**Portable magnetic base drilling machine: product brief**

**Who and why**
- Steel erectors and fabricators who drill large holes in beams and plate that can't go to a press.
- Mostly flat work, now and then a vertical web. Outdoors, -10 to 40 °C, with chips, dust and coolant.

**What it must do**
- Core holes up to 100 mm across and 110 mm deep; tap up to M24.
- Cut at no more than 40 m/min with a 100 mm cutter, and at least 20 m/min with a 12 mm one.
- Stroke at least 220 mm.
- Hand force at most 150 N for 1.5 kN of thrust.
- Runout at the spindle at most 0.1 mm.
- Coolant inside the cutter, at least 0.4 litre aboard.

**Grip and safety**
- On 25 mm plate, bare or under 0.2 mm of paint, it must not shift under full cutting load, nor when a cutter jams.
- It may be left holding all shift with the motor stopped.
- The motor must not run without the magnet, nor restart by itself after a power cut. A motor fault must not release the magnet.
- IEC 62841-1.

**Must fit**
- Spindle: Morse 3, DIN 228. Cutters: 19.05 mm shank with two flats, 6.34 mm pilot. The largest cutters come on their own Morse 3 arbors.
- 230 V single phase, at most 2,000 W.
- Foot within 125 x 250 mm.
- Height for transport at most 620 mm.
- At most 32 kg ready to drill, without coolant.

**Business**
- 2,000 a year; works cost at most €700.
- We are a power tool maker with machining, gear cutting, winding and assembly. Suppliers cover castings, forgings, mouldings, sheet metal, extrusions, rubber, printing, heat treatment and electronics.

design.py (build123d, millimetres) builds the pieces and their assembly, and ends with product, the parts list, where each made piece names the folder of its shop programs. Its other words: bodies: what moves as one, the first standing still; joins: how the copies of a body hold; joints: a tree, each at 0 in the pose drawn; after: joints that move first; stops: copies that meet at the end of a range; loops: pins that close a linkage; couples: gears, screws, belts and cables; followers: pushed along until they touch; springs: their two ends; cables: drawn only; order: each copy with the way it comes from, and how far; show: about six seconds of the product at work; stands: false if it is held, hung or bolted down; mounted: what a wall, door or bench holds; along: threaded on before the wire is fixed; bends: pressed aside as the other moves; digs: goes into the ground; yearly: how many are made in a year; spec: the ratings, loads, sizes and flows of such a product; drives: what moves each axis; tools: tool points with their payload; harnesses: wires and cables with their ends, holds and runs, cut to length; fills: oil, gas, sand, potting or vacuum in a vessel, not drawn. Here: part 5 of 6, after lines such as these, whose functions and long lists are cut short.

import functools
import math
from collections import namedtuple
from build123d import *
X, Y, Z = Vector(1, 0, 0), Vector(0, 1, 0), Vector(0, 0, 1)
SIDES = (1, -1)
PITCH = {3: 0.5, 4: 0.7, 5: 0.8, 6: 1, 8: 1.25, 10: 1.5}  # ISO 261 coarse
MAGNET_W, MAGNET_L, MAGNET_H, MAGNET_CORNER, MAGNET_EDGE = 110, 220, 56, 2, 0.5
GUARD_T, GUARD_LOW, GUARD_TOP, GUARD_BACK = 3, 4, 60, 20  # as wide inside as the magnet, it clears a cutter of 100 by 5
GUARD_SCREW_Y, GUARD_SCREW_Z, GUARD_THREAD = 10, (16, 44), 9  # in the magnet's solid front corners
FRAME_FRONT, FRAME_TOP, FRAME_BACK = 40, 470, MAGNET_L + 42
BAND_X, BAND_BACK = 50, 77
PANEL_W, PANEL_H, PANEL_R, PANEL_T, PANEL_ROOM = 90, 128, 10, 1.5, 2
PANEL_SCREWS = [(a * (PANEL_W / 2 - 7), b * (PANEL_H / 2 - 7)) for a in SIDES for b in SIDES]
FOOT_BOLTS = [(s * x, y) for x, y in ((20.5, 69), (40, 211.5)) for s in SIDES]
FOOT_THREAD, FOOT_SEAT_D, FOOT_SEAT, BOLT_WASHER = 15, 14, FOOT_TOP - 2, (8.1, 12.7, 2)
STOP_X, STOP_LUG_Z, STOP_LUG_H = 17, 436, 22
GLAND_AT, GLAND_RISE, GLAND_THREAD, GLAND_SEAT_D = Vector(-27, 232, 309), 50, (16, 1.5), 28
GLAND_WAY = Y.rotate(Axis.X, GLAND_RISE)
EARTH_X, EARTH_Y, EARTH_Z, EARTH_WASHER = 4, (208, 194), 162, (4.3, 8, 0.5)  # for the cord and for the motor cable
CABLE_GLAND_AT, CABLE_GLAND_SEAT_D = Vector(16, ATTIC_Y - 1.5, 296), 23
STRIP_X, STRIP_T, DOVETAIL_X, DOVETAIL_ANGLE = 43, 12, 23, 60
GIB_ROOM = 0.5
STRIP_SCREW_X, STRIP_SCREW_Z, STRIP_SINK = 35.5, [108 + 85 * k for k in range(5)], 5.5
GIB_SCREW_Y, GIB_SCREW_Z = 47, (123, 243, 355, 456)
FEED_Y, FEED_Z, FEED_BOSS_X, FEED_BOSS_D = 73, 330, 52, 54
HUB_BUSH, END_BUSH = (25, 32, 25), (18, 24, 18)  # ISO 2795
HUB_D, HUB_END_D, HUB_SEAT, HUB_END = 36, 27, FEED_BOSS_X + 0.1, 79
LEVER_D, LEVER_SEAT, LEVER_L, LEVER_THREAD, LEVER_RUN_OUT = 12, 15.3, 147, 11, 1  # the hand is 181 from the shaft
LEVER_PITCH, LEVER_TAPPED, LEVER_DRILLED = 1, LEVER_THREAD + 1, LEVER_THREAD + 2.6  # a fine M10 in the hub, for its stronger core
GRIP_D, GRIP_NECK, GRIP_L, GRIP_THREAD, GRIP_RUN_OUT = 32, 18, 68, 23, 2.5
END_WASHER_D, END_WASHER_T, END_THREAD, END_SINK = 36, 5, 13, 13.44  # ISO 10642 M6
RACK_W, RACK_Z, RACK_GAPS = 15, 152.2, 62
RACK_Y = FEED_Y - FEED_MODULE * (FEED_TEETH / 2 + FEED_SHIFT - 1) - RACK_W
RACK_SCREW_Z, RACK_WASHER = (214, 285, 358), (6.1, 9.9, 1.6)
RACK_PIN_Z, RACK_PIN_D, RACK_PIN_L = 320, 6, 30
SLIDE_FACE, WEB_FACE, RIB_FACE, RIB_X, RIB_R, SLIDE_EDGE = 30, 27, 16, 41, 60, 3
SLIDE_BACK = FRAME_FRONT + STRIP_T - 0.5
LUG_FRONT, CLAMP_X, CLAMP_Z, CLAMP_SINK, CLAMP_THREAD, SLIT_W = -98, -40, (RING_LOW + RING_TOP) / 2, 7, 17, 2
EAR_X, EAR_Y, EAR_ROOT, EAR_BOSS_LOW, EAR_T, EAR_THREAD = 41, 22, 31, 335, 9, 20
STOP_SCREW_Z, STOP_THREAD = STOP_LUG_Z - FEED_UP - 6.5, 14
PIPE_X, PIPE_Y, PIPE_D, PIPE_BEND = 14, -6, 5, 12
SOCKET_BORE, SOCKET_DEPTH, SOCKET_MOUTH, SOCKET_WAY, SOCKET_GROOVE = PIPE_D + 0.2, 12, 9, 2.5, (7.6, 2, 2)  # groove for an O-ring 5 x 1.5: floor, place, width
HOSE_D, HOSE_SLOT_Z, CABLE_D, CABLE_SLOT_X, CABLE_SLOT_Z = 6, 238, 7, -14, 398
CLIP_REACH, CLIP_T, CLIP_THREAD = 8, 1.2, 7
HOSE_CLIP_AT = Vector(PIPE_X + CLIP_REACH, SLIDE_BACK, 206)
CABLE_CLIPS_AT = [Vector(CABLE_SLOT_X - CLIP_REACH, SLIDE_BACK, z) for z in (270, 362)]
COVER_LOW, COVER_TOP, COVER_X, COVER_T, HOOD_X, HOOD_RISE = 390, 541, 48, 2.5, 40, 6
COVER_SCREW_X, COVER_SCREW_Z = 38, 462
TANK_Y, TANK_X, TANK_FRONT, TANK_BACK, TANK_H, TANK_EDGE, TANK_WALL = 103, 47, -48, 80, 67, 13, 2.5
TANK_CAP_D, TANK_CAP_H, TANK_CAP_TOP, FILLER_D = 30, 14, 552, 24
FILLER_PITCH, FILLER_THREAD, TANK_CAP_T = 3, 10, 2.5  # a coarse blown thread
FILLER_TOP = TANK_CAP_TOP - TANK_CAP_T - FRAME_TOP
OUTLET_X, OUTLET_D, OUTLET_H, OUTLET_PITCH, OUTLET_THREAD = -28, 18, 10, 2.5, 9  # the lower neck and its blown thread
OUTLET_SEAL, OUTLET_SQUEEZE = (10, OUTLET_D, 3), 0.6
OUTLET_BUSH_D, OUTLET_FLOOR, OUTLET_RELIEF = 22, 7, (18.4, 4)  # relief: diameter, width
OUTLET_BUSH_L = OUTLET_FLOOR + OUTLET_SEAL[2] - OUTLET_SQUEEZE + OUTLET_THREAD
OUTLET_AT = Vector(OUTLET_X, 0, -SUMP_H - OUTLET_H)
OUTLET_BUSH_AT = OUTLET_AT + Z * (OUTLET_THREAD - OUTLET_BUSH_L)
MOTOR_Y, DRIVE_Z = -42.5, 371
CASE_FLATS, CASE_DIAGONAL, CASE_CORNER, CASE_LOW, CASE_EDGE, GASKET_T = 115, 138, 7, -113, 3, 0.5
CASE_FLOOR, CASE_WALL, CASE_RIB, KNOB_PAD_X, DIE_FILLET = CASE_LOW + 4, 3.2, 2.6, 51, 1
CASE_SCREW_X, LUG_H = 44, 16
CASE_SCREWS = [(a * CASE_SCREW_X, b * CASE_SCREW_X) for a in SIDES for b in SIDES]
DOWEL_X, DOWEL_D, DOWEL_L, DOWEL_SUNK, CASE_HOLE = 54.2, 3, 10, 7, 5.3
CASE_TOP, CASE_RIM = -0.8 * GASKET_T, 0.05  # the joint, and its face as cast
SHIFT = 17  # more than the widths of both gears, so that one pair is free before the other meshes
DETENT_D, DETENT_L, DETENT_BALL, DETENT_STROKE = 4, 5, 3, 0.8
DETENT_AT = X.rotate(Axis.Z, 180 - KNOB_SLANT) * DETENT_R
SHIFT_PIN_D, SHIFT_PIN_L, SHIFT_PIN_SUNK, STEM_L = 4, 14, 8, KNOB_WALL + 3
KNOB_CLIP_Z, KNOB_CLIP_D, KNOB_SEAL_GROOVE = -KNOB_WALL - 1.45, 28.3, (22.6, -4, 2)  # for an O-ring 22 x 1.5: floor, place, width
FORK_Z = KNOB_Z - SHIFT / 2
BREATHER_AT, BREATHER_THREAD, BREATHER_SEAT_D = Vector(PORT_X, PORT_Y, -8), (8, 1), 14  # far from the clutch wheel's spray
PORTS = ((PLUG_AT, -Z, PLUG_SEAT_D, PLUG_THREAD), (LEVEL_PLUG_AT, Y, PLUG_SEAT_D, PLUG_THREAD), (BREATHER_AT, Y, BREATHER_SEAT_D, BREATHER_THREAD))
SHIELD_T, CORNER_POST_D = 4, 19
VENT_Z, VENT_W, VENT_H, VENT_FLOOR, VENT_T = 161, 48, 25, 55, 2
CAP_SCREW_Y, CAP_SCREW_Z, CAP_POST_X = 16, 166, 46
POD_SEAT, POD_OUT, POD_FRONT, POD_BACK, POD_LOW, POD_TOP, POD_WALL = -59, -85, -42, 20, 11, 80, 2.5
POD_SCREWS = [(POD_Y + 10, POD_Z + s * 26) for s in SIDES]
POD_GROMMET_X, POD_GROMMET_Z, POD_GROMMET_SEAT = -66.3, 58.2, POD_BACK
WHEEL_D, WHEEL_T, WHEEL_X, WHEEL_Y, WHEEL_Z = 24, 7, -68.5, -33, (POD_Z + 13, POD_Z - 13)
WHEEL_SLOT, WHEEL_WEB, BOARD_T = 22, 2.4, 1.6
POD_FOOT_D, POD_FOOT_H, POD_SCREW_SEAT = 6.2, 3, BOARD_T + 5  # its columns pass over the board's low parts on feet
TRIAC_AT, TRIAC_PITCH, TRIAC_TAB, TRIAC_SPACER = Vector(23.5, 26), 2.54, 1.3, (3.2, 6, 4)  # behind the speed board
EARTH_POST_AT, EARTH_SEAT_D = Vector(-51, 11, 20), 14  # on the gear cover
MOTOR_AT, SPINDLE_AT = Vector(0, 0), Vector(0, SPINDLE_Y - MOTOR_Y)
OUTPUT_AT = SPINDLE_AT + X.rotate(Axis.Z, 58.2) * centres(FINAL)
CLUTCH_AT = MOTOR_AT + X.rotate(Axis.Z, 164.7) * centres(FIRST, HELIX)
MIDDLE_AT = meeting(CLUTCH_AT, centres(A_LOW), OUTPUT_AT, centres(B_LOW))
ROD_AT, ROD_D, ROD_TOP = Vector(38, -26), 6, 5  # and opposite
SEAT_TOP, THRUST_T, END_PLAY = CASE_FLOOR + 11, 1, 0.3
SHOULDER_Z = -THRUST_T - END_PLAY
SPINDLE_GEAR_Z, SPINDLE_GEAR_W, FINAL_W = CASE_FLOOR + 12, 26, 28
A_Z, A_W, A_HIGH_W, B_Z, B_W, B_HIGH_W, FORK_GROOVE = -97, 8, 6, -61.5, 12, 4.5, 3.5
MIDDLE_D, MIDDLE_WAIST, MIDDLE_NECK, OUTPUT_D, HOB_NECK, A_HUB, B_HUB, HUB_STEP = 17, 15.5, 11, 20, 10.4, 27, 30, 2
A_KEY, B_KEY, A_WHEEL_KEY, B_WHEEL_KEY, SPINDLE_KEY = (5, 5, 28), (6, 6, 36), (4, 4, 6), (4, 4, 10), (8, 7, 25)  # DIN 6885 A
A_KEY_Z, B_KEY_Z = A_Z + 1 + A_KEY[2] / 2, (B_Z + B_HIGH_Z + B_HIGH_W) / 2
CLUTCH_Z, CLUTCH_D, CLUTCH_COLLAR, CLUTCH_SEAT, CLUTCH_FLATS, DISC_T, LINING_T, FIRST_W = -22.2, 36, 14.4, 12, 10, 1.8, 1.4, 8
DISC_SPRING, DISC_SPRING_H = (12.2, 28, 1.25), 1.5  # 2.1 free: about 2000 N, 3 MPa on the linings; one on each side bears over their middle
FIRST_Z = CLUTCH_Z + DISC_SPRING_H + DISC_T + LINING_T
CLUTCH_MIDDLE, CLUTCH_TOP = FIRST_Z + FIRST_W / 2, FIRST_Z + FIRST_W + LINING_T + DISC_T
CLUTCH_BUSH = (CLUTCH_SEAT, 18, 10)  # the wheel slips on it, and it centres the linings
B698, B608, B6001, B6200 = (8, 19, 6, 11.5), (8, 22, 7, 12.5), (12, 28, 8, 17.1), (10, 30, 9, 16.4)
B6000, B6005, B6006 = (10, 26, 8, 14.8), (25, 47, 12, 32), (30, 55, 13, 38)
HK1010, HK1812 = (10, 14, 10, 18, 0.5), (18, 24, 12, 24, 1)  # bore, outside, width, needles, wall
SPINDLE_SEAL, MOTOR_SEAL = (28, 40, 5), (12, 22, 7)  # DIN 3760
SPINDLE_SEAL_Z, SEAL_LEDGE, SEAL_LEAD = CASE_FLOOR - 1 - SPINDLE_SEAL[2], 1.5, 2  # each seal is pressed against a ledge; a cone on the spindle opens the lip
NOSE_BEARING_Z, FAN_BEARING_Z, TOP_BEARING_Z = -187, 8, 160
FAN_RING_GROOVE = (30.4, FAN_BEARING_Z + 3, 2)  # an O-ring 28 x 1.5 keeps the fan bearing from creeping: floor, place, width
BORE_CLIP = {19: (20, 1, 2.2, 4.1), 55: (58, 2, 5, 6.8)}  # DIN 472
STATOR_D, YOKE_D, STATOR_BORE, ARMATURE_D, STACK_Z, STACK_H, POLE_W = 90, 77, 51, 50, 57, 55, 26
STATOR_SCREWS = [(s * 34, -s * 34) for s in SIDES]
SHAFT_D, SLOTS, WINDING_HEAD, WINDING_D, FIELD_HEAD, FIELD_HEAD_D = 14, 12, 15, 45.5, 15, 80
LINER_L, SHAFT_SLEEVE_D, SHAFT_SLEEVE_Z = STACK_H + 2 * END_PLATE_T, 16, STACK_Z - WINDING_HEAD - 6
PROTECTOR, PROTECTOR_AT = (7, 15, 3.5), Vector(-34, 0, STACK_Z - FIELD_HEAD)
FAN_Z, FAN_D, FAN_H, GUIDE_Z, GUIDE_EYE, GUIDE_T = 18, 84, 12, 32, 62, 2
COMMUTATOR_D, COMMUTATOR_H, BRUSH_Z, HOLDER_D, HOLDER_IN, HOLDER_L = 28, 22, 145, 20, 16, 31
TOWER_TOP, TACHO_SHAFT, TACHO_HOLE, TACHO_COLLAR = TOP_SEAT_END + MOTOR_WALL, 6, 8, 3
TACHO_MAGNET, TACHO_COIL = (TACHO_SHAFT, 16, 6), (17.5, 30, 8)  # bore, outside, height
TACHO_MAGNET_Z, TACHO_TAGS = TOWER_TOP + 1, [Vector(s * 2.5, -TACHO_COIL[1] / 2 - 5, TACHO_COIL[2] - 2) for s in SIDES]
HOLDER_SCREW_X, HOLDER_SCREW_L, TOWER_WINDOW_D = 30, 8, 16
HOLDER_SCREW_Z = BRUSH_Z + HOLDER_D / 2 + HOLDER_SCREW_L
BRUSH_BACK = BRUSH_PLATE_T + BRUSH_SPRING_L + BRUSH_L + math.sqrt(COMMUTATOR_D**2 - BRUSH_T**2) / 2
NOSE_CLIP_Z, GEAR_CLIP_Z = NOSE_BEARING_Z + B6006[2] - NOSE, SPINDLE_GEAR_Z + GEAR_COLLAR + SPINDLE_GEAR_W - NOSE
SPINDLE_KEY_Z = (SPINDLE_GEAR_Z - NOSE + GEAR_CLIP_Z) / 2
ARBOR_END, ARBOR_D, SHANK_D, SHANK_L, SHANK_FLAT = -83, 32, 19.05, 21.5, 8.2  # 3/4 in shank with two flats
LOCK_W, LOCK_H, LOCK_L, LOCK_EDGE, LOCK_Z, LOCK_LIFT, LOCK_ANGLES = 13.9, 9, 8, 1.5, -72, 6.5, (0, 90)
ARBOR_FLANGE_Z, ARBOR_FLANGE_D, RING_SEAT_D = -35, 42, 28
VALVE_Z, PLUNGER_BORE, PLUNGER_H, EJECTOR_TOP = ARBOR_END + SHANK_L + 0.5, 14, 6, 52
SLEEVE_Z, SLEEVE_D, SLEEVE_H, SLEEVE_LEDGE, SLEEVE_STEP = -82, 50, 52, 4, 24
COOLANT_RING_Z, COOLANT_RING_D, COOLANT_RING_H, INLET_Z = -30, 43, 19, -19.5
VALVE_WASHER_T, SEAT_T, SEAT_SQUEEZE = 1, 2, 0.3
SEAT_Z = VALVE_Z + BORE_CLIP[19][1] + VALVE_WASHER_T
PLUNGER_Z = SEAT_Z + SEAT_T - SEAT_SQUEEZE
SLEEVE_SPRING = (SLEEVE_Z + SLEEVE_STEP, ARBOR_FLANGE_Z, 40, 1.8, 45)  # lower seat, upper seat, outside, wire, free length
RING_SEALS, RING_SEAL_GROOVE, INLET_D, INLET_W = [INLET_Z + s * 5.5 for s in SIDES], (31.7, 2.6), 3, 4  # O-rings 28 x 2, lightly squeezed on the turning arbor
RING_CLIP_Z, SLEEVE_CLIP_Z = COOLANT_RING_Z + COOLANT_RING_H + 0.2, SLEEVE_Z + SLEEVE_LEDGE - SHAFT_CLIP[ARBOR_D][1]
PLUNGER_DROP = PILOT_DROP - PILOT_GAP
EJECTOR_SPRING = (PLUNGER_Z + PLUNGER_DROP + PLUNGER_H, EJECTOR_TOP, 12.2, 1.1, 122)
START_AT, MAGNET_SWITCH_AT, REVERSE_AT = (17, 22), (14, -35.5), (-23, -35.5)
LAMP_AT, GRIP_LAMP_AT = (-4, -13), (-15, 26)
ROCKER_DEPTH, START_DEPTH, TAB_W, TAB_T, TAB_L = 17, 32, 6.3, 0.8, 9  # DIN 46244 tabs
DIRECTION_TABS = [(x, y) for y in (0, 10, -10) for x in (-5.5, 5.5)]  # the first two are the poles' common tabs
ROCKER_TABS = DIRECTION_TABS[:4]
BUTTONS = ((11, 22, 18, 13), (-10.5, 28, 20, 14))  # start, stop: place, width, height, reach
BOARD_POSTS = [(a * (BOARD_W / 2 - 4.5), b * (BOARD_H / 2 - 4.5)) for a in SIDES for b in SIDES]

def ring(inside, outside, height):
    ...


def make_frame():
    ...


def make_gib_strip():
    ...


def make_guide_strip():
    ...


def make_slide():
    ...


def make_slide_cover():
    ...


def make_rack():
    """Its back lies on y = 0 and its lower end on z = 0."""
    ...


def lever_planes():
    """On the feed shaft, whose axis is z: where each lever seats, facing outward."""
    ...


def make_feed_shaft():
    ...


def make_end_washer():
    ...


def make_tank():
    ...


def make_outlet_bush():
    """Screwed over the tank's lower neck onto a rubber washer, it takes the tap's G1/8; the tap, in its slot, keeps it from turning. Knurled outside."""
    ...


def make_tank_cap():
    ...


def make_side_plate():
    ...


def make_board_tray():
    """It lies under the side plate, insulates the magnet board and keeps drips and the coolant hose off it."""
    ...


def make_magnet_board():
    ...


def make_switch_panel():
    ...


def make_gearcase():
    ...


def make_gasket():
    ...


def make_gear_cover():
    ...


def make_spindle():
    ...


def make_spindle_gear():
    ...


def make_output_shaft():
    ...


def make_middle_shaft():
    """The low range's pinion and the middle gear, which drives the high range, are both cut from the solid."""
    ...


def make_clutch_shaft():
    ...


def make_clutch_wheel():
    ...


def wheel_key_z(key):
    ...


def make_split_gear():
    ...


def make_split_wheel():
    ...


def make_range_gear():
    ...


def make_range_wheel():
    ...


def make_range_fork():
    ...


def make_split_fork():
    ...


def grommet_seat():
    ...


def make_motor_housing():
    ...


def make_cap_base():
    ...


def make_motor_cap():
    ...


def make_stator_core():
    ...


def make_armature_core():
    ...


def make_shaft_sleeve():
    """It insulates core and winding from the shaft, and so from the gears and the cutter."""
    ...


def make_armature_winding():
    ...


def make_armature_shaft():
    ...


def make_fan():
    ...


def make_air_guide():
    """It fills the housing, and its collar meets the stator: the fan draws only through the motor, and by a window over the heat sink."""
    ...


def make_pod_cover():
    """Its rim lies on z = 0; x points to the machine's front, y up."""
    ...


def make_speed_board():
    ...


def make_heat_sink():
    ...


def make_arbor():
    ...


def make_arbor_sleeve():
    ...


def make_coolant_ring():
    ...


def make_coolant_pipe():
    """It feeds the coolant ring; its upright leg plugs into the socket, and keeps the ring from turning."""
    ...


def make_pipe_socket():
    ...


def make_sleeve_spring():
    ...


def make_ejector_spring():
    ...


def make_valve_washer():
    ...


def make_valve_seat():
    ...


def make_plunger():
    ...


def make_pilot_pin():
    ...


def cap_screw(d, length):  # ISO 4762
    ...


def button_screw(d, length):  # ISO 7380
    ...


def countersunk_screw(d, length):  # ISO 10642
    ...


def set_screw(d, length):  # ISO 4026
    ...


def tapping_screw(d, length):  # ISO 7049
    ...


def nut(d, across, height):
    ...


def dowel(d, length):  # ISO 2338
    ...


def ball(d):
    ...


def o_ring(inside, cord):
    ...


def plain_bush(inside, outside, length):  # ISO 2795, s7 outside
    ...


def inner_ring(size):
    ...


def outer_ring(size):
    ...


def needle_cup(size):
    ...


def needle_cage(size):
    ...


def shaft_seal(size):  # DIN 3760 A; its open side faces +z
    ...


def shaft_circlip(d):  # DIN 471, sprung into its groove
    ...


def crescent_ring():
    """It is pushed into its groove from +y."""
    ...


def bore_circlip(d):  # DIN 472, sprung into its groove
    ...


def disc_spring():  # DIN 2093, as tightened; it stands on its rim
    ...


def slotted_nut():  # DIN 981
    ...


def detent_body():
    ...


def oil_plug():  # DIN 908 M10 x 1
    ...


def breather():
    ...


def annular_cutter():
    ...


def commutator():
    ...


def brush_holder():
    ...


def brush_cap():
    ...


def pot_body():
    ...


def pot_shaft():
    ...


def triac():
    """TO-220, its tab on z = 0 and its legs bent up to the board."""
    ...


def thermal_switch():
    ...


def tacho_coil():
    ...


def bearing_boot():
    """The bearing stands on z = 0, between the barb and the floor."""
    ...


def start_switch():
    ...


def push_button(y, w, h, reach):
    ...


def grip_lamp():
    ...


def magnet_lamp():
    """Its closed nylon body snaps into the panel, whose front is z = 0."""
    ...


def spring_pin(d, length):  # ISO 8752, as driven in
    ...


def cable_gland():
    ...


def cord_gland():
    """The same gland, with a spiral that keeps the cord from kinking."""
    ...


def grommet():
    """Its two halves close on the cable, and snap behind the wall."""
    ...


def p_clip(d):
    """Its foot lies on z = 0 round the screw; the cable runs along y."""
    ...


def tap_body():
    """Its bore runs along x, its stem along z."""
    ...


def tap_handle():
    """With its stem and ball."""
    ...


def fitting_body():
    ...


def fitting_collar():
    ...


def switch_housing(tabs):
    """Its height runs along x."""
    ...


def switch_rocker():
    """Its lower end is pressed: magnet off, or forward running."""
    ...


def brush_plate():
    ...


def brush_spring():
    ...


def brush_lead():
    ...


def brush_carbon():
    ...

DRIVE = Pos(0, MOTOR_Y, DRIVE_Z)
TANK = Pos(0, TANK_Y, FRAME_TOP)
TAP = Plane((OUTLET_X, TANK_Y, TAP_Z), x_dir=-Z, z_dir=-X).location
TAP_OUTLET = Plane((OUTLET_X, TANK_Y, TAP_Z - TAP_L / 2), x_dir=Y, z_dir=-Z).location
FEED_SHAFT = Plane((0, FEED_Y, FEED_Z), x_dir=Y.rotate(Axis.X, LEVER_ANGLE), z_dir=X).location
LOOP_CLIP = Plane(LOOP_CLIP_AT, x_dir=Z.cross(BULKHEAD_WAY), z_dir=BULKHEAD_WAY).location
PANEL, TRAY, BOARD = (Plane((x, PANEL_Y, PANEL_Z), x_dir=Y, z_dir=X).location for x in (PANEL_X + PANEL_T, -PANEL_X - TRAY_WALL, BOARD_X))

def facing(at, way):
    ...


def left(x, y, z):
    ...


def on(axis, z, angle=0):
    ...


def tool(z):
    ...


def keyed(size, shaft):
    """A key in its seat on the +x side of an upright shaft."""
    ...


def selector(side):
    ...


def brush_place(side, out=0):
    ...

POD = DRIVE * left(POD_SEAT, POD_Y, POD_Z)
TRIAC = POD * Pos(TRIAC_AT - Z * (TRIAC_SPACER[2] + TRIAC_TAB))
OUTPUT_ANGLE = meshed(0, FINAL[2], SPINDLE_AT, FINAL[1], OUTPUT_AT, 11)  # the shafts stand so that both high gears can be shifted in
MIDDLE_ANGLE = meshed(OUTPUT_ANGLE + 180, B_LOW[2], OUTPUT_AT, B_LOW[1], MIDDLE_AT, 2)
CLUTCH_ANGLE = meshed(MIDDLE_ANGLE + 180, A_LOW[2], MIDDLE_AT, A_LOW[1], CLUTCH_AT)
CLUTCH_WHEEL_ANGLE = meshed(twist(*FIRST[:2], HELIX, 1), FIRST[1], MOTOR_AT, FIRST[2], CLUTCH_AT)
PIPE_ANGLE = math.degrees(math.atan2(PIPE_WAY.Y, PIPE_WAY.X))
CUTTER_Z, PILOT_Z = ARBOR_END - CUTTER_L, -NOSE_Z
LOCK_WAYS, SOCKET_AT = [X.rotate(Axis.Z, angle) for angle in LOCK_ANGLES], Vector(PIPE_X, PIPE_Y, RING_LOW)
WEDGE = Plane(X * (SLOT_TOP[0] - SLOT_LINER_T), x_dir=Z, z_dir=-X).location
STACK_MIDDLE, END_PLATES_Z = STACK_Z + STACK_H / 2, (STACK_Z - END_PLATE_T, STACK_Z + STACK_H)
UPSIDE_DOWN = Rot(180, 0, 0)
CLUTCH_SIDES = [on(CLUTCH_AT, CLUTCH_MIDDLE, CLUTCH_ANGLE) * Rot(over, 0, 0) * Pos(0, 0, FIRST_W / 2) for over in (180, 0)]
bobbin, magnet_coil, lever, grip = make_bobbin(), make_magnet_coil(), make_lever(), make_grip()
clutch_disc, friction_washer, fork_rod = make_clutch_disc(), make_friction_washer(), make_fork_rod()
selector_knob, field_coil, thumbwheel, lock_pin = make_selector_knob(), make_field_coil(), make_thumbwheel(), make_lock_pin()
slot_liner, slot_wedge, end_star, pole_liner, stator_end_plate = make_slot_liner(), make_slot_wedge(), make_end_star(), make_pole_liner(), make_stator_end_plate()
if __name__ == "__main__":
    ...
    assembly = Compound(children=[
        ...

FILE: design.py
        *[facing((s * (MAGNET_W / 2 + GUARD_T), GUARD_SCREW_Y, z), X * s) * button_screw(5, 10) for s in SIDES for z in GUARD_SCREW_Z],  # Guard screw
        Location() * make_frame(),  # Frame-1
        *[Pos(x, y, FOOT_SEAT) * ring(*BOLT_WASHER) for x, y in FOOT_BOLTS],  # Foot washer
        *[Pos(x, y, FOOT_SEAT + BOLT_WASHER[2]) * cap_screw(8, 25) for x, y in FOOT_BOLTS],  # Foot bolt
        Pos(0, FRAME_FRONT, MAGNET_H) * make_guide_strip(),  # Guide strip-1
        Pos(0, FRAME_FRONT, MAGNET_H) * make_gib_strip(),  # Gib strip-1
        *[facing((s * STRIP_SCREW_X, FRAME_FRONT + STRIP_SINK, z), -Y) * cap_screw(5, 16) for s in SIDES for z in STRIP_SCREW_Z],  # Strip screw
        *[facing((STRIP_X - GIB_ROOM + 12, GIB_SCREW_Y, z), X) * set_screw(5, 12) for z in GIB_SCREW_Z],  # Gib screw
        *[facing((BAND_X, GIB_SCREW_Y, z), X) * nut(5, 8, 2.7) for z in GIB_SCREW_Z],  # Gib nut
        facing((FEED_BOSS_X, FEED_Y, FEED_Z), -X) * plain_bush(*HUB_BUSH),  # Hub bush-1
        facing((-FEED_BOSS_X, FEED_Y, FEED_Z), X) * plain_bush(*END_BUSH),  # End bush-1
        FEED_SHAFT * make_feed_shaft(),  # Feed shaft-1
        left(-HUB_SEAT, FEED_Y, FEED_Z) * make_end_washer(),  # End washer-1
        left(-HUB_SEAT - END_WASHER_T, FEED_Y, FEED_Z) * countersunk_screw(6, 16),  # End screw-1
        *[FEED_SHAFT * seat.location * lever for seat in lever_planes()],  # Lever
        *[FEED_SHAFT * seat.offset(LEVER_L).location * grip for seat in lever_planes()],  # Grip
        Location() * make_slide(),  # Slide-1
        Pos(0, RACK_Y, RACK_Z) * make_rack(),  # Rack-1
        *[facing((0, WEB_FACE, z), -Y) * ring(*RACK_WASHER) for z in RACK_SCREW_Z],  # Rack washer
        *[facing((0, WEB_FACE - RACK_WASHER[2], z), -Y) * cap_screw(6, 30) for z in RACK_SCREW_Z],  # Rack screw
        facing((0, WEB_FACE, RACK_PIN_Z), Y) * spring_pin(RACK_PIN_D, RACK_PIN_L),  # Rack pin-1
        facing((STOP_X, SLIDE_BACK, STOP_SCREW_Z), Y) * cap_screw(8, 12),  # Stop screw-1
        Pos(SOCKET_AT) * make_pipe_socket(),  # Pipe socket-1
        Pos(SOCKET_AT + Z * (SOCKET_GROOVE[1] + SOCKET_GROOVE[2] / 2)) * o_ring(PIPE_D - 0.2, 1.5),  # Socket O-ring-1
        Plane(HOSE_CLIP_AT, x_dir=-X, z_dir=Y).location * p_clip(HOSE_D),  # Hose clip-1
        *[Plane(at, x_dir=X, z_dir=Y).location * p_clip(CABLE_D) for at in CABLE_CLIPS_AT],  # Cable clip
        *[facing(at + Y * (2 * CLIP_T), Y) * button_screw(3, 8) for at in (HOSE_CLIP_AT, *CABLE_CLIPS_AT)],  # Clip screw
        LOOP_CLIP * p_clip(CABLE_D),  # Cable clip-3
        LOOP_CLIP * Pos(0, 0, 2 * CLIP_T) * button_screw(3, 8),  # Clip screw-4
        facing(CABLE_GLAND_AT, -Y) * cable_gland(),  # Cable gland-1
        facing((CLAMP_X, LUG_FRONT + CLAMP_SINK, CLAMP_Z), -Y) * cap_screw(6, 40),  # Clamp screw-1
        Location() * make_slide_cover(),  # Slide cover-1
        *[facing((s * COVER_SCREW_X, SLIDE_FACE - COVER_T, COVER_SCREW_Z), -Y) * button_screw(5, 10) for s in SIDES],  # Slide cover screw
        TANK * make_tank(),  # Tank-1
        TANK * Pos(OUTLET_BUSH_AT) * make_outlet_bush(),  # Outlet bush-1
        TANK * Pos(OUTLET_BUSH_AT + Z * (OUTLET_FLOOR - OUTLET_SQUEEZE / 2)) * ring(*OUTLET_SEAL),  # Outlet seal-1
        Pos(0, TANK_Y, TANK_CAP_TOP - TANK_CAP_H) * make_tank_cap(),  # Tank cap-1
        TAP * tap_body(),  # Tap body-1
        TAP * tap_handle(),  # Tap handle-1
        TAP_OUTLET * fitting_body(),  # Hose fitting-1
        TAP_OUTLET * fitting_collar(),  # Fitting collar-1
        PANEL * Pos(0, 0, -PANEL_T) * make_switch_panel(),  # Switch panel-1
        TRAY * Pos(0, 0, -PANEL_T) * make_side_plate(),  # Side plate-1
        *[face * Pos(at) * button_screw(3, 8) for face in (PANEL, TRAY * Pos(0, 0, -PANEL_T) * UPSIDE_DOWN) for at in PANEL_SCREWS],  # Panel screw
        PANEL * Pos(*START_AT) * start_switch(),  # Motor switch-1
        PANEL * Pos(*START_AT) * push_button(*BUTTONS[0]),  # Start button-1
        PANEL * Pos(*START_AT) * push_button(*BUTTONS[1]),  # Stop button-1
        PANEL * Pos(*MAGNET_SWITCH_AT) * Rot(0, 0, 90) * switch_housing(ROCKER_TABS),  # Magnet switch-1
        PANEL * Pos(*MAGNET_SWITCH_AT) * Rot(0, 0, 90) * switch_rocker(),  # Magnet rocker-1
        PANEL * Pos(*REVERSE_AT) * Rot(0, 0, 90) * switch_housing(DIRECTION_TABS),  # Direction switch-1
        PANEL * Pos(*REVERSE_AT) * Rot(0, 0, 90) * switch_rocker(),  # Direction rocker-1
        PANEL * Pos(*LAMP_AT) * magnet_lamp(),  # Magnet lamp-1
        PANEL * Pos(*GRIP_LAMP_AT) * grip_lamp(),  # Holding force lamp-1

        TRAY * make_board_tray(),  # Board tray-1
        BOARD * make_magnet_board(),  # Magnet board-1
        *[BOARD * Pos(*at, BOARD_T) * tapping_screw(2.9, 9.5) for at in BOARD_POSTS],  # Board screw
        facing(GLAND_AT, GLAND_WAY) * cord_gland(),  # Cord gland-1
        *[facing((EARTH_X, y, EARTH_Z), X) * ring(*EARTH_WASHER) for y in EARTH_Y],  # Earth lock washer
        *[facing((EARTH_X + EARTH_WASHER[2], y, EARTH_Z), X) * button_screw(4, 8) for y in EARTH_Y],  # Earth screw
        DRIVE * make_gearcase(),  # Gearcase-1
        *[DRIVE * facing(at, way) * ring(10.2, 13.5, 1) for at, way, *_ in PORTS[:2]],  # Plug ring
        *[DRIVE * facing(at + way, way) * oil_plug() for at, way, *_ in PORTS[:2]],  # Oil plug
        DRIVE * facing(BREATHER_AT, Y) * breather(),  # Breather-1
        tool(0) * make_spindle(),  # Spindle-1
        on(SPINDLE_AT, NOSE_BEARING_Z) * inner_ring(B6006),  # Nose bearing inner-1
        on(SPINDLE_AT, NOSE_BEARING_Z) * outer_ring(B6006),  # Nose bearing outer-1
        tool(NOSE_CLIP_Z) * shaft_circlip(B6006[0]),  # Nose circlip-1
        *[on(SPINDLE_AT, NOSE_BEARING_Z + z) * bore_circlip(55) for z in (B6006[2], -BORE_CLIP[55][1])],  # Neck circlip
        on(SPINDLE_AT, SPINDLE_SEAL_Z) * shaft_seal(SPINDLE_SEAL),  # Spindle seal-1
        on(SPINDLE_AT, CASE_FLOOR) * inner_ring(B6005),  # Spindle bearing inner-1
        on(SPINDLE_AT, CASE_FLOOR) * outer_ring(B6005),  # Spindle bearing outer-1
        *[tool(SPINDLE_KEY_Z) * Rot(0, 0, angle) * keyed(SPINDLE_KEY, B6005[0]) for angle in (0, 180)],  # Spindle key
        on(SPINDLE_AT, SPINDLE_GEAR_Z) * make_spindle_gear(),  # Spindle gear-1
        tool(GEAR_CLIP_Z) * shaft_circlip(B6005[0]),  # Gear circlip-1
        on(OUTPUT_AT, 0, OUTPUT_ANGLE) * UPSIDE_DOWN * make_output_shaft(),  # Output shaft-1
        on(OUTPUT_AT, B_KEY_Z, OUTPUT_ANGLE) * keyed(B_KEY, OUTPUT_D),  # Range key-1
        on(OUTPUT_AT, B_Z, OUTPUT_ANGLE) * make_range_gear(),  # Range gear-1
        on(OUTPUT_AT, B_Z + wheel_key_z(B_WHEEL_KEY), OUTPUT_ANGLE + 180) * keyed(B_WHEEL_KEY, B_HUB),  # Range wheel key-1
        on(OUTPUT_AT, B_Z, OUTPUT_ANGLE + 180) * make_range_wheel(),  # Range wheel-1
        on(OUTPUT_AT, SEAT_TOP - HK1812[2] / 2) * needle_cup(HK1812),  # Heavy needle cup-1
        on(OUTPUT_AT, SEAT_TOP - HK1812[2] / 2) * needle_cage(HK1812),  # Heavy needle cage-1
        on(OUTPUT_AT, SEAT_TOP) * ring(18.1, 25, THRUST_T),  # Heavy thrust washer-1
        on(OUTPUT_AT, HK1010[2] / 2) * needle_cup(HK1010),  # Medium needle cup-1
        on(OUTPUT_AT, HK1010[2] / 2) * needle_cage(HK1010),  # Medium needle cage-1
        on(OUTPUT_AT, SHOULDER_Z) * ring(10.1, 16, THRUST_T),  # Medium thrust washer-1
        on(MIDDLE_AT, 0, MIDDLE_ANGLE) * make_middle_shaft(),  # Middle shaft-1
        on(MIDDLE_AT, A_KEY_Z, MIDDLE_ANGLE) * keyed(A_KEY, MIDDLE_D),  # Split key-1
        on(MIDDLE_AT, A_Z, MIDDLE_ANGLE) * make_split_gear(),  # Split gear-1
        on(MIDDLE_AT, A_Z + wheel_key_z(A_WHEEL_KEY), MIDDLE_ANGLE + 180) * keyed(A_WHEEL_KEY, A_HUB),  # Split wheel key-1
        on(MIDDLE_AT, A_Z, MIDDLE_ANGLE + 180) * make_split_wheel(),  # Split wheel-1
        on(MIDDLE_AT, CASE_FLOOR) * inner_ring(B6000),  # Lower middle bearing inner-1
        on(MIDDLE_AT, CASE_FLOOR) * outer_ring(B6000),  # Lower middle bearing outer-1
        on(MIDDLE_AT, -END_PLAY) * inner_ring(B608),  # Upper middle bearing inner-1
        on(MIDDLE_AT, -END_PLAY) * outer_ring(B608),  # Upper middle bearing outer-1
        on(CLUTCH_AT, 0, CLUTCH_ANGLE) * make_clutch_shaft(),  # Clutch shaft-1
        on(CLUTCH_AT, CASE_FLOOR) * inner_ring(B608),  # Clutch bearing inner-1
        on(CLUTCH_AT, CASE_FLOOR) * outer_ring(B608),  # Clutch bearing outer-1
        on(CLUTCH_AT, -END_PLAY) * inner_ring(B698),  # Cover bearing inner-1
        on(CLUTCH_AT, -END_PLAY) * outer_ring(B698),  # Cover bearing outer-1
        *[side * Pos(0, 0, LINING_T) * clutch_disc for side in CLUTCH_SIDES],  # Clutch disc
        *[side * friction_washer for side in CLUTCH_SIDES],  # Friction washer
        on(CLUTCH_AT, CLUTCH_MIDDLE - CLUTCH_BUSH[2] / 2) * plain_bush(*CLUTCH_BUSH),  # Clutch bush-1
        on(CLUTCH_AT, FIRST_Z, CLUTCH_WHEEL_ANGLE) * make_clutch_wheel(),  # Clutch wheel-1
        *[side * Pos(0, 0, LINING_T + DISC_T) * disc_spring() for side in CLUTCH_SIDES],  # Disc spring
        on(CLUTCH_AT, CLUTCH_TOP + DISC_SPRING_H) * slotted_nut(),  # Clutch nut-1
        *[selector(s) * selector_knob for s in SIDES],  # Selector knob
        *[selector(s) * Pos(SHIFT / 2, 0, SHIFT_PIN_SUNK - STEM_L - SHIFT_PIN_L) * dowel(SHIFT_PIN_D, SHIFT_PIN_L) for s in SIDES],  # Shift pin
        *[selector(s) * Pos(0, 0, -3) * o_ring(KNOB_SEAL_GROOVE[0] - 0.3, 1.5) for s in SIDES],  # Selector O-ring
        *[selector(s) * Pos(0, 0, KNOB_CLIP_Z) * Rot(0, 0, 90) * crescent_ring() for s in SIDES],  # Selector circlip
        *[selector(s) * Pos(DETENT_AT) * detent_body() for s in SIDES],  # Detent body
        *[selector(s) * Pos(DETENT_AT + Z * (DETENT_BALL / 2 - DETENT_STROKE)) * ball(DETENT_BALL) for s in SIDES],  # Detent ball
        on(ROD_AT, FORK_Z) * make_range_fork(),  # Range fork-1
        on(-ROD_AT, FORK_Z, 180) * make_split_fork(),  # Split fork-1
        *[on(ROD_AT * s, CASE_FLOOR) * fork_rod for s in SIDES],  # Fork rod
        *[DRIVE * Pos(s * DOWEL_X, 0, SHIELD_T - DOWEL_L) * dowel(DOWEL_D, DOWEL_L) for s in SIDES],  # Case dowel
        on(MOTOR_AT, (CASE_TOP - GASKET_T) / 2) * make_gasket(),  # Gasket-1
        DRIVE * make_gear_cover(),  # Gear cover-1
        *[DRIVE * facing((x, y, -LUG_H), -Z) * tapping_screw(4.8, 45) for x, y in CASE_SCREWS],  # Case screw
        *[Pos(s * EAR_X, EAR_Y, DRIVE_Z + EAR_T) * ring(*BOLT_WASHER) for s in SIDES],  # Ear washer
        *[Pos(s * EAR_X, EAR_Y, DRIVE_Z + EAR_T + BOLT_WASHER[2]) * cap_screw(8, 25) for s in SIDES],  # Ear bolt
        on(MOTOR_AT, MOTOR_SEAL[2]) * UPSIDE_DOWN * shaft_seal(MOTOR_SEAL),  # Motor seal-1
        DRIVE * make_armature_shaft(),  # Armature shaft-1
        on(MOTOR_AT, SHAFT_SLEEVE_Z) * make_shaft_sleeve(),  # Shaft sleeve-1
        on(MOTOR_AT, STACK_Z) * make_armature_core(),  # Armature core-1
        *[on(MOTOR_AT, z) * end_star for z in END_PLATES_Z],  # End star
        *[on(MOTOR_AT, STACK_MIDDLE, 360 * k / SLOTS) * slot_liner for k in range(SLOTS)],  # Slot liner
        *[on(MOTOR_AT, STACK_MIDDLE, 360 * k / SLOTS) * WEDGE * slot_wedge for k in range(SLOTS)],  # Slot wedge
        on(MOTOR_AT, STACK_Z) * make_armature_winding(),  # Armature winding-1
        on(MOTOR_AT, BRUSH_Z - COMMUTATOR_H / 2) * commutator(),  # Commutator-1
        on(MOTOR_AT, FAN_Z) * make_fan(),  # Fan-1
        on(MOTOR_AT, FAN_BEARING_Z) * inner_ring(B6001),  # Fan bearing inner-1
        on(MOTOR_AT, FAN_BEARING_Z) * outer_ring(B6001),  # Fan bearing outer-1
        on(MOTOR_AT, FAN_RING_GROOVE[1] + FAN_RING_GROOVE[2] / 2) * o_ring(B6001[1] - 0.3, 1.5),  # Bearing O-ring-1
        on(MOTOR_AT, TOP_BEARING_Z) * inner_ring(B6200),  # Top bearing inner-1
        on(MOTOR_AT, TOP_BEARING_Z) * outer_ring(B6200),  # Top bearing outer-1
        on(MOTOR_AT, TOP_BEARING_Z) * bearing_boot(),  # Bearing boot-1
        DRIVE * make_motor_housing(),  # Motor housing-1
        on(MOTOR_AT, STACK_Z) * make_stator_core(),  # Stator core-1
        *[on(MOTOR_AT, z) * stator_end_plate for z in END_PLATES_Z],  # Stator end plate
        *[on(MOTOR_AT, STACK_MIDDLE, angle) * Rot(over, 0, 0) * pole_liner for angle in (0, 180) for over in (0, 180)],  # Pole liner
        *[on(MOTOR_AT, STACK_Z, angle) * field_coil for angle in (0, 180)],  # Field coil
        DRIVE * Pos(PROTECTOR_AT) * thermal_switch(),  # Thermal switch-1
        *[DRIVE * facing((x, y, STACK_Z), -Z) * tapping_screw(4.2, 70) for x, y in STATOR_SCREWS],  # Stator screw
        on(MOTOR_AT, GUIDE_Z) * make_air_guide(),  # Air guide-1
        *[brush_place(s) * brush_holder() for s in SIDES],  # Brush holder
        *[DRIVE * Pos(s * HOLDER_SCREW_X, 0, HOLDER_SCREW_Z) * set_screw(4, HOLDER_SCREW_L) for s in SIDES],  # Holder screw
        *[brush_place(s, BRUSH_BACK) * UPSIDE_DOWN * brush_carbon() for s in SIDES],  # Carbon brush
        *[brush_place(s, BRUSH_BACK) * UPSIDE_DOWN * brush_spring() for s in SIDES],  # Brush spring
        *[brush_place(s, BRUSH_BACK) * UPSIDE_DOWN * brush_lead() for s in SIDES],  # Brush lead
        *[brush_place(s, BRUSH_BACK) * UPSIDE_DOWN * brush_plate() for s in SIDES],  # Brush plate
        *[brush_place(s, BRUSH_BACK) * brush_cap() for s in SIDES],  # Brush cap
        on(MOTOR_AT, TACHO_MAGNET_Z) * ring(*TACHO_MAGNET),  # Tacho magnet-1
        on(MOTOR_AT, TOWER_TOP) * tacho_coil(),  # Tacho coil-1
        DRIVE * make_cap_base(),  # Cap base-1
        DRIVE * make_motor_cap(),  # Motor cap-1
        *[DRIVE * facing((s * VENT_FLOOR, s * CAP_SCREW_Y, CAP_SCREW_Z), X * s) * tapping_screw(2.9, 16) for s in SIDES],  # Motor cap screw
        DRIVE * facing(EARTH_POST_AT, -X) * ring(*EARTH_WASHER),  # Earth lock washer-3
        DRIVE * facing(EARTH_POST_AT - X * EARTH_WASHER[2], -X) * button_screw(4, 8),  # Earth screw-3
        POD * make_speed_board(),  # Speed board-1
        POD * Pos(TRIAC_AT - Z * TRIAC_SPACER[2]) * ring(*TRIAC_SPACER),  # Triac spacer-1
        TRIAC * triac(),  # Triac-1
        TRIAC * make_heat_sink(),  # Heat sink-1
        POD * Pos(TRIAC_AT + Z * BOARD_T) * button_screw(3, 10),  # Triac screw-1
        *[DRIVE * left(POD_SEAT - BOARD_T, WHEEL_Y, z) * pot_body() for z in WHEEL_Z],  # Potentiometer
        *[DRIVE * left(POD_SEAT - BOARD_T, WHEEL_Y, z) * pot_shaft() for z in WHEEL_Z],  # Potentiometer shaft
        DRIVE * left(WHEEL_X, WHEEL_Y, WHEEL_Z[0]) * thumbwheel,  # Speed wheel-1
        DRIVE * left(WHEEL_X, WHEEL_Y, WHEEL_Z[1]) * thumbwheel,  # Torque wheel-1
        POD * make_pod_cover(),  # Pod cover-1
        DRIVE * grommet_seat().location * grommet(),  # Pod grommet-1
        *[DRIVE * left(POD_SEAT - POD_SCREW_SEAT, y, z) * tapping_screw(2.9, 16) for y, z in POD_SCREWS],  # Pod screw
        tool(0) * make_arbor(),  # Arbor-1
        *[tool(LOCK_Z) * Rot(0, 0, angle) * lock_pin for angle in LOCK_ANGLES],  # Lock pin
        tool(SLEEVE_SPRING[0]) * make_sleeve_spring(),  # Sleeve spring-1
        tool(SLEEVE_Z) * make_arbor_sleeve(),  # Arbor sleeve-1
        tool(SLEEVE_CLIP_Z) * shaft_circlip(ARBOR_D),  # Sleeve circlip-1
        tool(COOLANT_RING_Z) * Rot(0, 0, PIPE_ANGLE) * make_coolant_ring(),  # Coolant ring-1
        *[tool(z) * o_ring(RING_SEAT_D - 0.35, 2) for z in RING_SEALS],  # Coolant O-ring
        tool(INLET_Z) * Rot(0, 0, PIPE_ANGLE) * make_coolant_pipe(),  # Coolant pipe-1
        tool(RING_CLIP_Z) * shaft_circlip(RING_SEAT_D),  # Ring circlip-1
        tool(EJECTOR_SPRING[0]) * make_ejector_spring(),  # Ejector spring-1
        tool(PLUNGER_Z + PLUNGER_DROP) * make_plunger(),  # Plunger-1
        tool(SEAT_Z - SEAT_SQUEEZE / 2) * make_valve_seat(),  # Valve seat-1
        tool(SEAT_Z - VALVE_WASHER_T) * make_valve_washer(),  # Valve washer-1
        tool(VALVE_Z) * bore_circlip(19),  # Valve circlip-1
        tool(PILOT_Z) * make_pilot_pin(),  # Pilot pin-1
        tool(CUTTER_Z) * annular_cutter(),  # Cutter-1
    ])


# Product

BLACK, GREY, DARK = "#34353a paint", "#a4adb5 paint", "#45474a plastic"
GEAR_STEEL, NYLON = "case-hardening steel 16MnCr5", "PA6-GF30"
UP, DOWN, RIGHT, LEFT, BACK, FRONT = Z, -Z, X, -X, Y, -Y


def made(name, material, finish, **more):
    return {name: {"folder": name.lower().replace(" ", "_"), "material": material, "finish": finish, **more}}


def unit(name, material, finish, grams, **more):
    return {"bought": name, "material": material, "finish": finish, "grams": grams, **more}


def bought_key(size, grams):
    return unit("parallel key DIN6885 A {} x {} x {}, steel C45".format(*size), "steel C45", "bright steel", grams)


def thread(male, d, pitch, start, end):
    return {"male": male, "d": d, "pitch": pitch, "from": list(start), "to": list(end)}


def copies(name, *numbers):
    return [f"{name}-{k}" for k in (range(1, numbers[0] + 1) if len(numbers) == 1 else range(numbers[0], numbers[1] + 1))]


def joint(name, kind, parent, moves, at, axis, span=None, **more):
    at = at.position if isinstance(at, Location) else at
    return {"name": name, "type": kind, "on": parent, "moves": moves, "at": list(at), "axis": list(axis), **({"range": list(span)} if span else {}), **more}


def put(what, way=None, travel=None, **more):
    return {"put": [what] if isinstance(what, str) else what, **({"from": list(way), "travel": travel} if travel else {}), **more}


def group(name, *steps):
    return {"group": name, "steps": list(steps)}


def bearing(name):
    return [f"{name} bearing inner-1", f"{name} bearing outer-1"]


def needles(size):
    return [f"{size} needle cup-1", f"{size} needle cage-1"]


def gearing(follows, drive, stage, *between):
    return {"follows": follows, "drive": drive, "ratio": -stage[2] / stage[1], "between": list(between)}


def end(copy, by, at, out, **more):
    return {"on": copy, "by": by, "at": list(at), "out": list(out), **more}


def socket(board, reference, **more):
    return {"board": f"{board} board-1", "ref": reference, **more}


def earth_lug(k):
    return end(f"Earth screw-{k}", "ring M4", (EARTH_X + EARTH_WASHER[2], EARTH_Y[k - 1], EARTH_Z), UP, row=list(X))


def behind_panel(at, offset, depth):
    return list((PANEL * Pos(*at) * Pos(*offset, -depth)).position)


def tabs(copy, by, at, offsets, depth, out):
    """Push-on terminals on a switch in the panel."""
    pins = {str(k): behind_panel(at, offset, depth + TAB_L / 2) for k, offset in enumerate(offsets, 1)}
    return end(copy, f"{by} {TAB_W}", sum(map(Vector, pins.values()), Vector()) / len(pins), out, pins=pins)


def in_drive(x, y, z):
    return [x, MOTOR_Y + y, DRIVE_Z + z]


def hold(copy, at, along, how="by", **more):
    return {how: copy, "at": list(at), "along": list(along), **more}


def selector_steps(k, way):
    return [
        group(f"selector {k}", put(f"Selector knob-{k}"), put(f"Shift pin-{k}", -way, 12), put(f"Selector O-ring-{k}", -way, 20), put([f"Detent body-{k}", f"Detent ball-{k}"], -way, 20)),
        put(f"@selector {k}", way, 25), put(f"Selector circlip-{k}", UP, 90),
    ]


MOTOR_SWITCH = "no-volt release start stop switch 230 V 16 A, 2-pole"
MAGNET_SWITCH = "lit rocker switch 31 x 25, cut-out 28.5 x 22, 2-pole, 16 A, 230 V"
DIRECTION_SWITCH = "direction rocker switch 31 x 25, cut-out 28.5 x 22, 2-pole changeover, on-off-on, 16 A"
BALL_VALVE = "mini ball valve G1/8, male to female, T handle, 15 bar"
DETENT = "smooth press-in ball plunger 4 x 5, stainless, 3 to 7 N"
BRUSH, BRUSH_PARTS = "motor carbon brush 6.5 x 13.5 x 16, with spring and cap", ("Carbon brush", "Brush spring", "Brush lead", "Brush plate")
FITTING = "push-in pneumatic fitting G1/8, 6 mm tube, straight, 10 bar"
HOLDER = "brush holder 6.5 x 13.5, brass in phenolic, with screw cap"
TACHO = "tacho generator, 8 poles, 180 ohms: claw-pole coil 30 x 8 and magnet ring for a 6 mm shaft"
LOCK_WASHER = "spring lock washer M8, DIN 7980, square section, 8.1 x 12.7 x 2"
POT = "PCB potentiometer 9 mm, 100k linear, D shaft"
NEEDLE_BEARINGS = {  # with the grams of cup and needles
    "Heavy": ("drawn cup needle bearing HK1812, 18 x 24 x 12", 7.15, 5.85),
    "Medium": ("drawn cup needle bearing HK1010, 10 x 14 x 10", 2.2, 1.9),
}
BALL_BEARINGS = {"Nose": 6006, "Spindle": 6005, "Lower middle": 6000, "Upper middle": 608, "Clutch": 608, "Cover": 698, "Fan": 6001, "Top": 6200}

HOSE_AT = HOSE_CLIP_AT + Vector(-CLIP_REACH, HOSE_D / 2 + CLIP_T)
CABLE_AT = [at + Vector(CLIP_REACH, CABLE_D / 2 + CLIP_T) for at in CABLE_CLIPS_AT]
LOOP_AT = (LOOP_CLIP * Pos(CLIP_REACH, 0, CABLE_D / 2 + CLIP_T)).position
GROMMET_AT = Vector(POD_GROMMET_X, MOTOR_Y + POD_GROMMET_SEAT, DRIVE_Z + POD_GROMMET_Z)
FIELD_LEAD = Vector(21.5, 27.5, STACK_Z - 4)
CORD_STRIP_AT = GLAND_AT - GLAND_WAY * 32
MOTOR_LEADS = (("A1", "brush 1", "brown"), ("F2", "field 2", "white"), ("A2", "brush 2", "black"), ("F1", "field 1", "red"))
MOTOR_CORES = (("MOTOR_N", "blue", 7.8), ("MOTOR_L", "brown", 7.8), ("REVERSE", "black", 0.01), ("PE", "green-yellow", 0))
CODED = "coding keys"
THREAD_LOCKED = (  # with anaerobic compound, which also seals the two pipe threads
    ("End screw-1", "Feed shaft-1"), ("Stop screw-1", "Slide-1"), ("Clutch nut-1", "Clutch shaft-1"), ("Triac screw-1", "Heat sink-1"),
    ("Tap body-1", "Outlet bush-1"), ("Hose fitting-1", "Tap body-1"),
)

product = {
    "name": "Magnetic base drilling machine",
    "yearly": 2000,
    "pieces": {
        **made("Magnet body", "mild steel S235", BLACK),
        **made("Bobbin", "PBT-GF30 V0", "black plastic"),
        **made("Magnet coil", "copper winding", "copper"),
        **made("Potting", "cast epoxy", "black plastic"),
        **made("Cutter guard", "PC", "#d5e3e8 plastic"),
        **made("Frame", "aluminium A356", BLACK),
        **made("Guide strip", "brass C360", "brass"),
        **made("Gib strip", "brass C360", "brass"),
        **made("Feed shaft", "alloy steel 42CrMo4", "chrome", threads=[thread(False, 10, LEVER_PITCH, p.origin, p.offset(-LEVER_THREAD).origin) for p in lever_planes()]),
        **made("End washer", "free-cutting steel 11SMnPb30", "zinc steel"),
        **made("Lever", "alloy steel 42CrMo4", "chrome", threads=[thread(True, 10, LEVER_PITCH, Z * 0, Z * -LEVER_THREAD), thread(True, 10, PITCH[10], Z * LEVER_L, Z * (LEVER_L + GRIP_THREAD))]),
        **made("Grip", "bakelite", "#2e2f31 plastic", threads=[thread(False, 10, PITCH[10], Z * GRIP_RUN_OUT, Z * (GRIP_THREAD + 3))]),
        **made("Slide", "aluminium A356", GREY),
        **made("Rack", "steel C45", "blackened steel"),
        **made("Slide cover", NYLON, "#4c5258 plastic"),
        **made("Tank", "HDPE", "#f2f2ea plastic", threads=[
            thread(True, FILLER_D, FILLER_PITCH, Z * FILLER_TOP, Z * (FILLER_TOP - FILLER_THREAD)), thread(True, OUTLET_D, OUTLET_PITCH, OUTLET_AT, OUTLET_AT + Z * OUTLET_THREAD),
        ]),
        **made("Outlet bush", "brass C360", "brass", threads=[thread(False, OUTLET_D, OUTLET_PITCH, Z * OUTLET_BUSH_L, Z * (OUTLET_FLOOR + OUTLET_RELIEF[1]))]),
        **made("Tank cap", "PP", "#3f80d0 plastic", threads=[thread(False, FILLER_D, FILLER_PITCH, Z * 0, Z * (TANK_CAP_H - TANK_CAP_T))]),
        **made("Switch panel", "aluminium 5052-H32", "#e8e8ec paint"),
        **made("Side plate", "aluminium 5052-H32", "#e8e8ec paint"),
        **made("Board tray", "PA6 V0", "black plastic"),
        **made("Magnet board", "FR4", "green"),
        **made("Gearcase", "aluminium A380", GREY),
        **made("Spindle", GEAR_STEEL, "bright steel"),
        **made("Spindle gear", GEAR_STEEL, "steel"),
        **made("Output shaft", GEAR_STEEL, "steel"),
        **made("Range gear", GEAR_STEEL, "steel"),
        **made("Range wheel", GEAR_STEEL, "steel"),
        **made("Middle shaft", GEAR_STEEL, "steel"),
        **made("Split gear", GEAR_STEEL, "steel"),
        **made("Split wheel", GEAR_STEEL, "steel"),
        **made("Clutch shaft", GEAR_STEEL, "steel", threads=[thread(True, CLUTCH_SEAT, 1, Z * -END_PLAY, Z * CLUTCH_TOP)]),
        **made("Clutch disc", "spring steel", "steel"),
        **made("Friction washer", "phosphor bronze", "bronze"),
        **made("Clutch wheel", GEAR_STEEL, "steel"),
        **made("Selector knob", "zinc", "chrome"),
        **made("Range fork", "phosphor bronze", "bronze"),
        **made("Split fork", "phosphor bronze", "bronze"),
        **made("Fork rod", "steel C45", "bright steel"),
        **made("Gasket", "rubber NBR", "black rubber"),
        **made("Gear cover", "aluminium A380", GREY),
        **made("Armature shaft", "alloy steel 42CrMo4", "bright steel"),
        **made("Armature core", "electrical steel M400-50A", "steel"),
        **made("Armature winding", "copper winding", "copper"),
        **made("Fan", NYLON, "black plastic"),
        **made("Motor housing", NYLON + " V0", "#1272bd plastic"),
        **made("Stator core", "electrical steel M400-50A", "steel"),
        **made("Field coil", "copper winding", "copper"),
        **made("Air guide", NYLON, "black plastic"),
        **made("Cap base", NYLON + " V0", DARK),
        **made("Motor cap", NYLON + " V0", DARK),
        **made("Speed board", "FR4", "green"),
        **made("Heat sink", "aluminium 6063-T6", "aluminium"),
        **made("Speed wheel", "PA6", "#2c4a9a plastic", folder="thumbwheel"),
        **made("Torque wheel", "PA6", "#b8302c plastic", folder="thumbwheel"),
        **made("Pod cover", NYLON + " V0", DARK),
        **made("Arbor", GEAR_STEEL, "bright steel"),
        **made("Arbor sleeve", GEAR_STEEL, "zinc steel"),
        **made("Lock pin", "bearing steel 100Cr6", "bright steel"),
        **made("Sleeve spring", "spring steel", "steel"),
        **made("Ejector spring", "stainless steel 304", "stainless steel"),
        **made("Coolant ring", "aluminium 6061-T6", "aluminium"),
        **made("Coolant pipe", "stainless steel 304", "stainless steel"),
        **made("Plunger", "brass C360", "brass"),
        **made("Valve seat", "rubber PU", "#c9a24a rubber"),
        **made("Valve washer", "stainless steel 304", "stainless steel"),
        **made("Pilot pin", "tool steel O1", "bright steel"),
        **made("Shaft sleeve", "filament-wound GRP", "#b9b26a plastic"),
        **made("Slot liner", "aramid paper", "#e9e2c8"),
        **made("Slot wedge", "vulcanised fibre", "#9c3f2c"),
        **made("End star", "vulcanised fibre", "#9c3f2c"),
        **made("Pole liner", "aramid paper", "#e9e2c8"),
        **made("Stator end plate", "vulcanised fibre", "#9c3f2c"),
        **made("Pipe socket", "brass C360", "brass"),
        "Foot bolt": {"bought": "ISO4762 M8x25", "finish": "blackened steel"},
        "Ear bolt": {"bought": "ISO4762 M8x25", "finish": "zinc steel"},
        "Strip screw": {"bought": "ISO4762 M5x16", "finish": "blackened steel"},
        "Gib screw": {"bought": "ISO4026 M5x12", "finish": "blackened steel"},
        "Holder screw": {"bought": "ISO4026 M4x8"},
        "Gib nut": {"bought": "ISO4035 M5"},
        "End screw": {"bought": "ISO10642 M6x16", "finish": "zinc steel"},
        "Rack screw": {"bought": "ISO4762 M6x30", "finish": "blackened steel"},
        "Stop screw": {"bought": "ISO4762 M8x12"},
        "Clamp screw": {"bought": "ISO4762 M6x40", "finish": "blackened steel"},
        "Slide cover screw": {"bought": "ISO7380 M5x10", "finish": "blackened steel"},
        "Guard screw": {"bought": "ISO7380 M5x10", "finish": "blackened steel"},
        "Panel screw": {"bought": "ISO7380 M3x8", "finish": "zinc steel"},
        "Clip screw": {"bought": "ISO7380 M3x8"},
        "Earth screw": {"bought": "ISO7380 M4x8", "finish": "zinc steel"},
        "Board screw": {"bought": "TAPPING 2.9x9.5"},
        "Case screw": {"bought": "TAPPING 4.8x45"},
        "Stator screw": {"bought": "TAPPING 4.2x70"},
        "Motor cap screw": {"bought": "TAPPING 2.9x16"},
        "Pod screw": {"bought": "TAPPING 2.9x16"},
        "Triac screw": {"bought": "ISO7380 M3x10"},
        "Shift pin": {"bought": "ISO2338 4x14"},
        "Case dowel": {"bought": "ISO2338 3x10"},
        "Selector O-ring": {"bought": "ORING 22x1.5"},
        "Coolant O-ring": {"bought": "ORING 28x2"},
        "Bearing O-ring": {"bought": "ORING 28x1.5"},
        "Socket O-ring": {"bought": "ORING 5x1.5"},
        # Nose, fan and top bearing lie outside the oil: they are the sealed, greased kind of their size
        **{f"{name} bearing {part}": {"bought": f"BEARING {size}"} for name, size in BALL_BEARINGS.items() for part in ("inner", "outer")},
        "Foot washer": unit(LOCK_WASHER, "spring steel", "blackened steel", 1.2),
        "Ear washer": unit(LOCK_WASHER, "spring steel", "zinc steel", 1.2),
        "Rack washer": unit("spring lock washer M6, DIN 7980, square section, 6.1 x 9.9 x 1.6", "spring steel", "blackened steel", 0.6),
        "Rack pin": unit("roll pin 6 x 30, heavy", "spring steel", "blackened steel", 4),
        "Lead bush": unit("nylon insulating shoulder bush 10 x 12 x 18", "pa6", "white plastic", 0.9),
        "Holding force sensor": unit("potted reed sensor 6 x 6 x 25, normally open, 250 V 0.5 A, with leads", "pbt", "black plastic", 2),
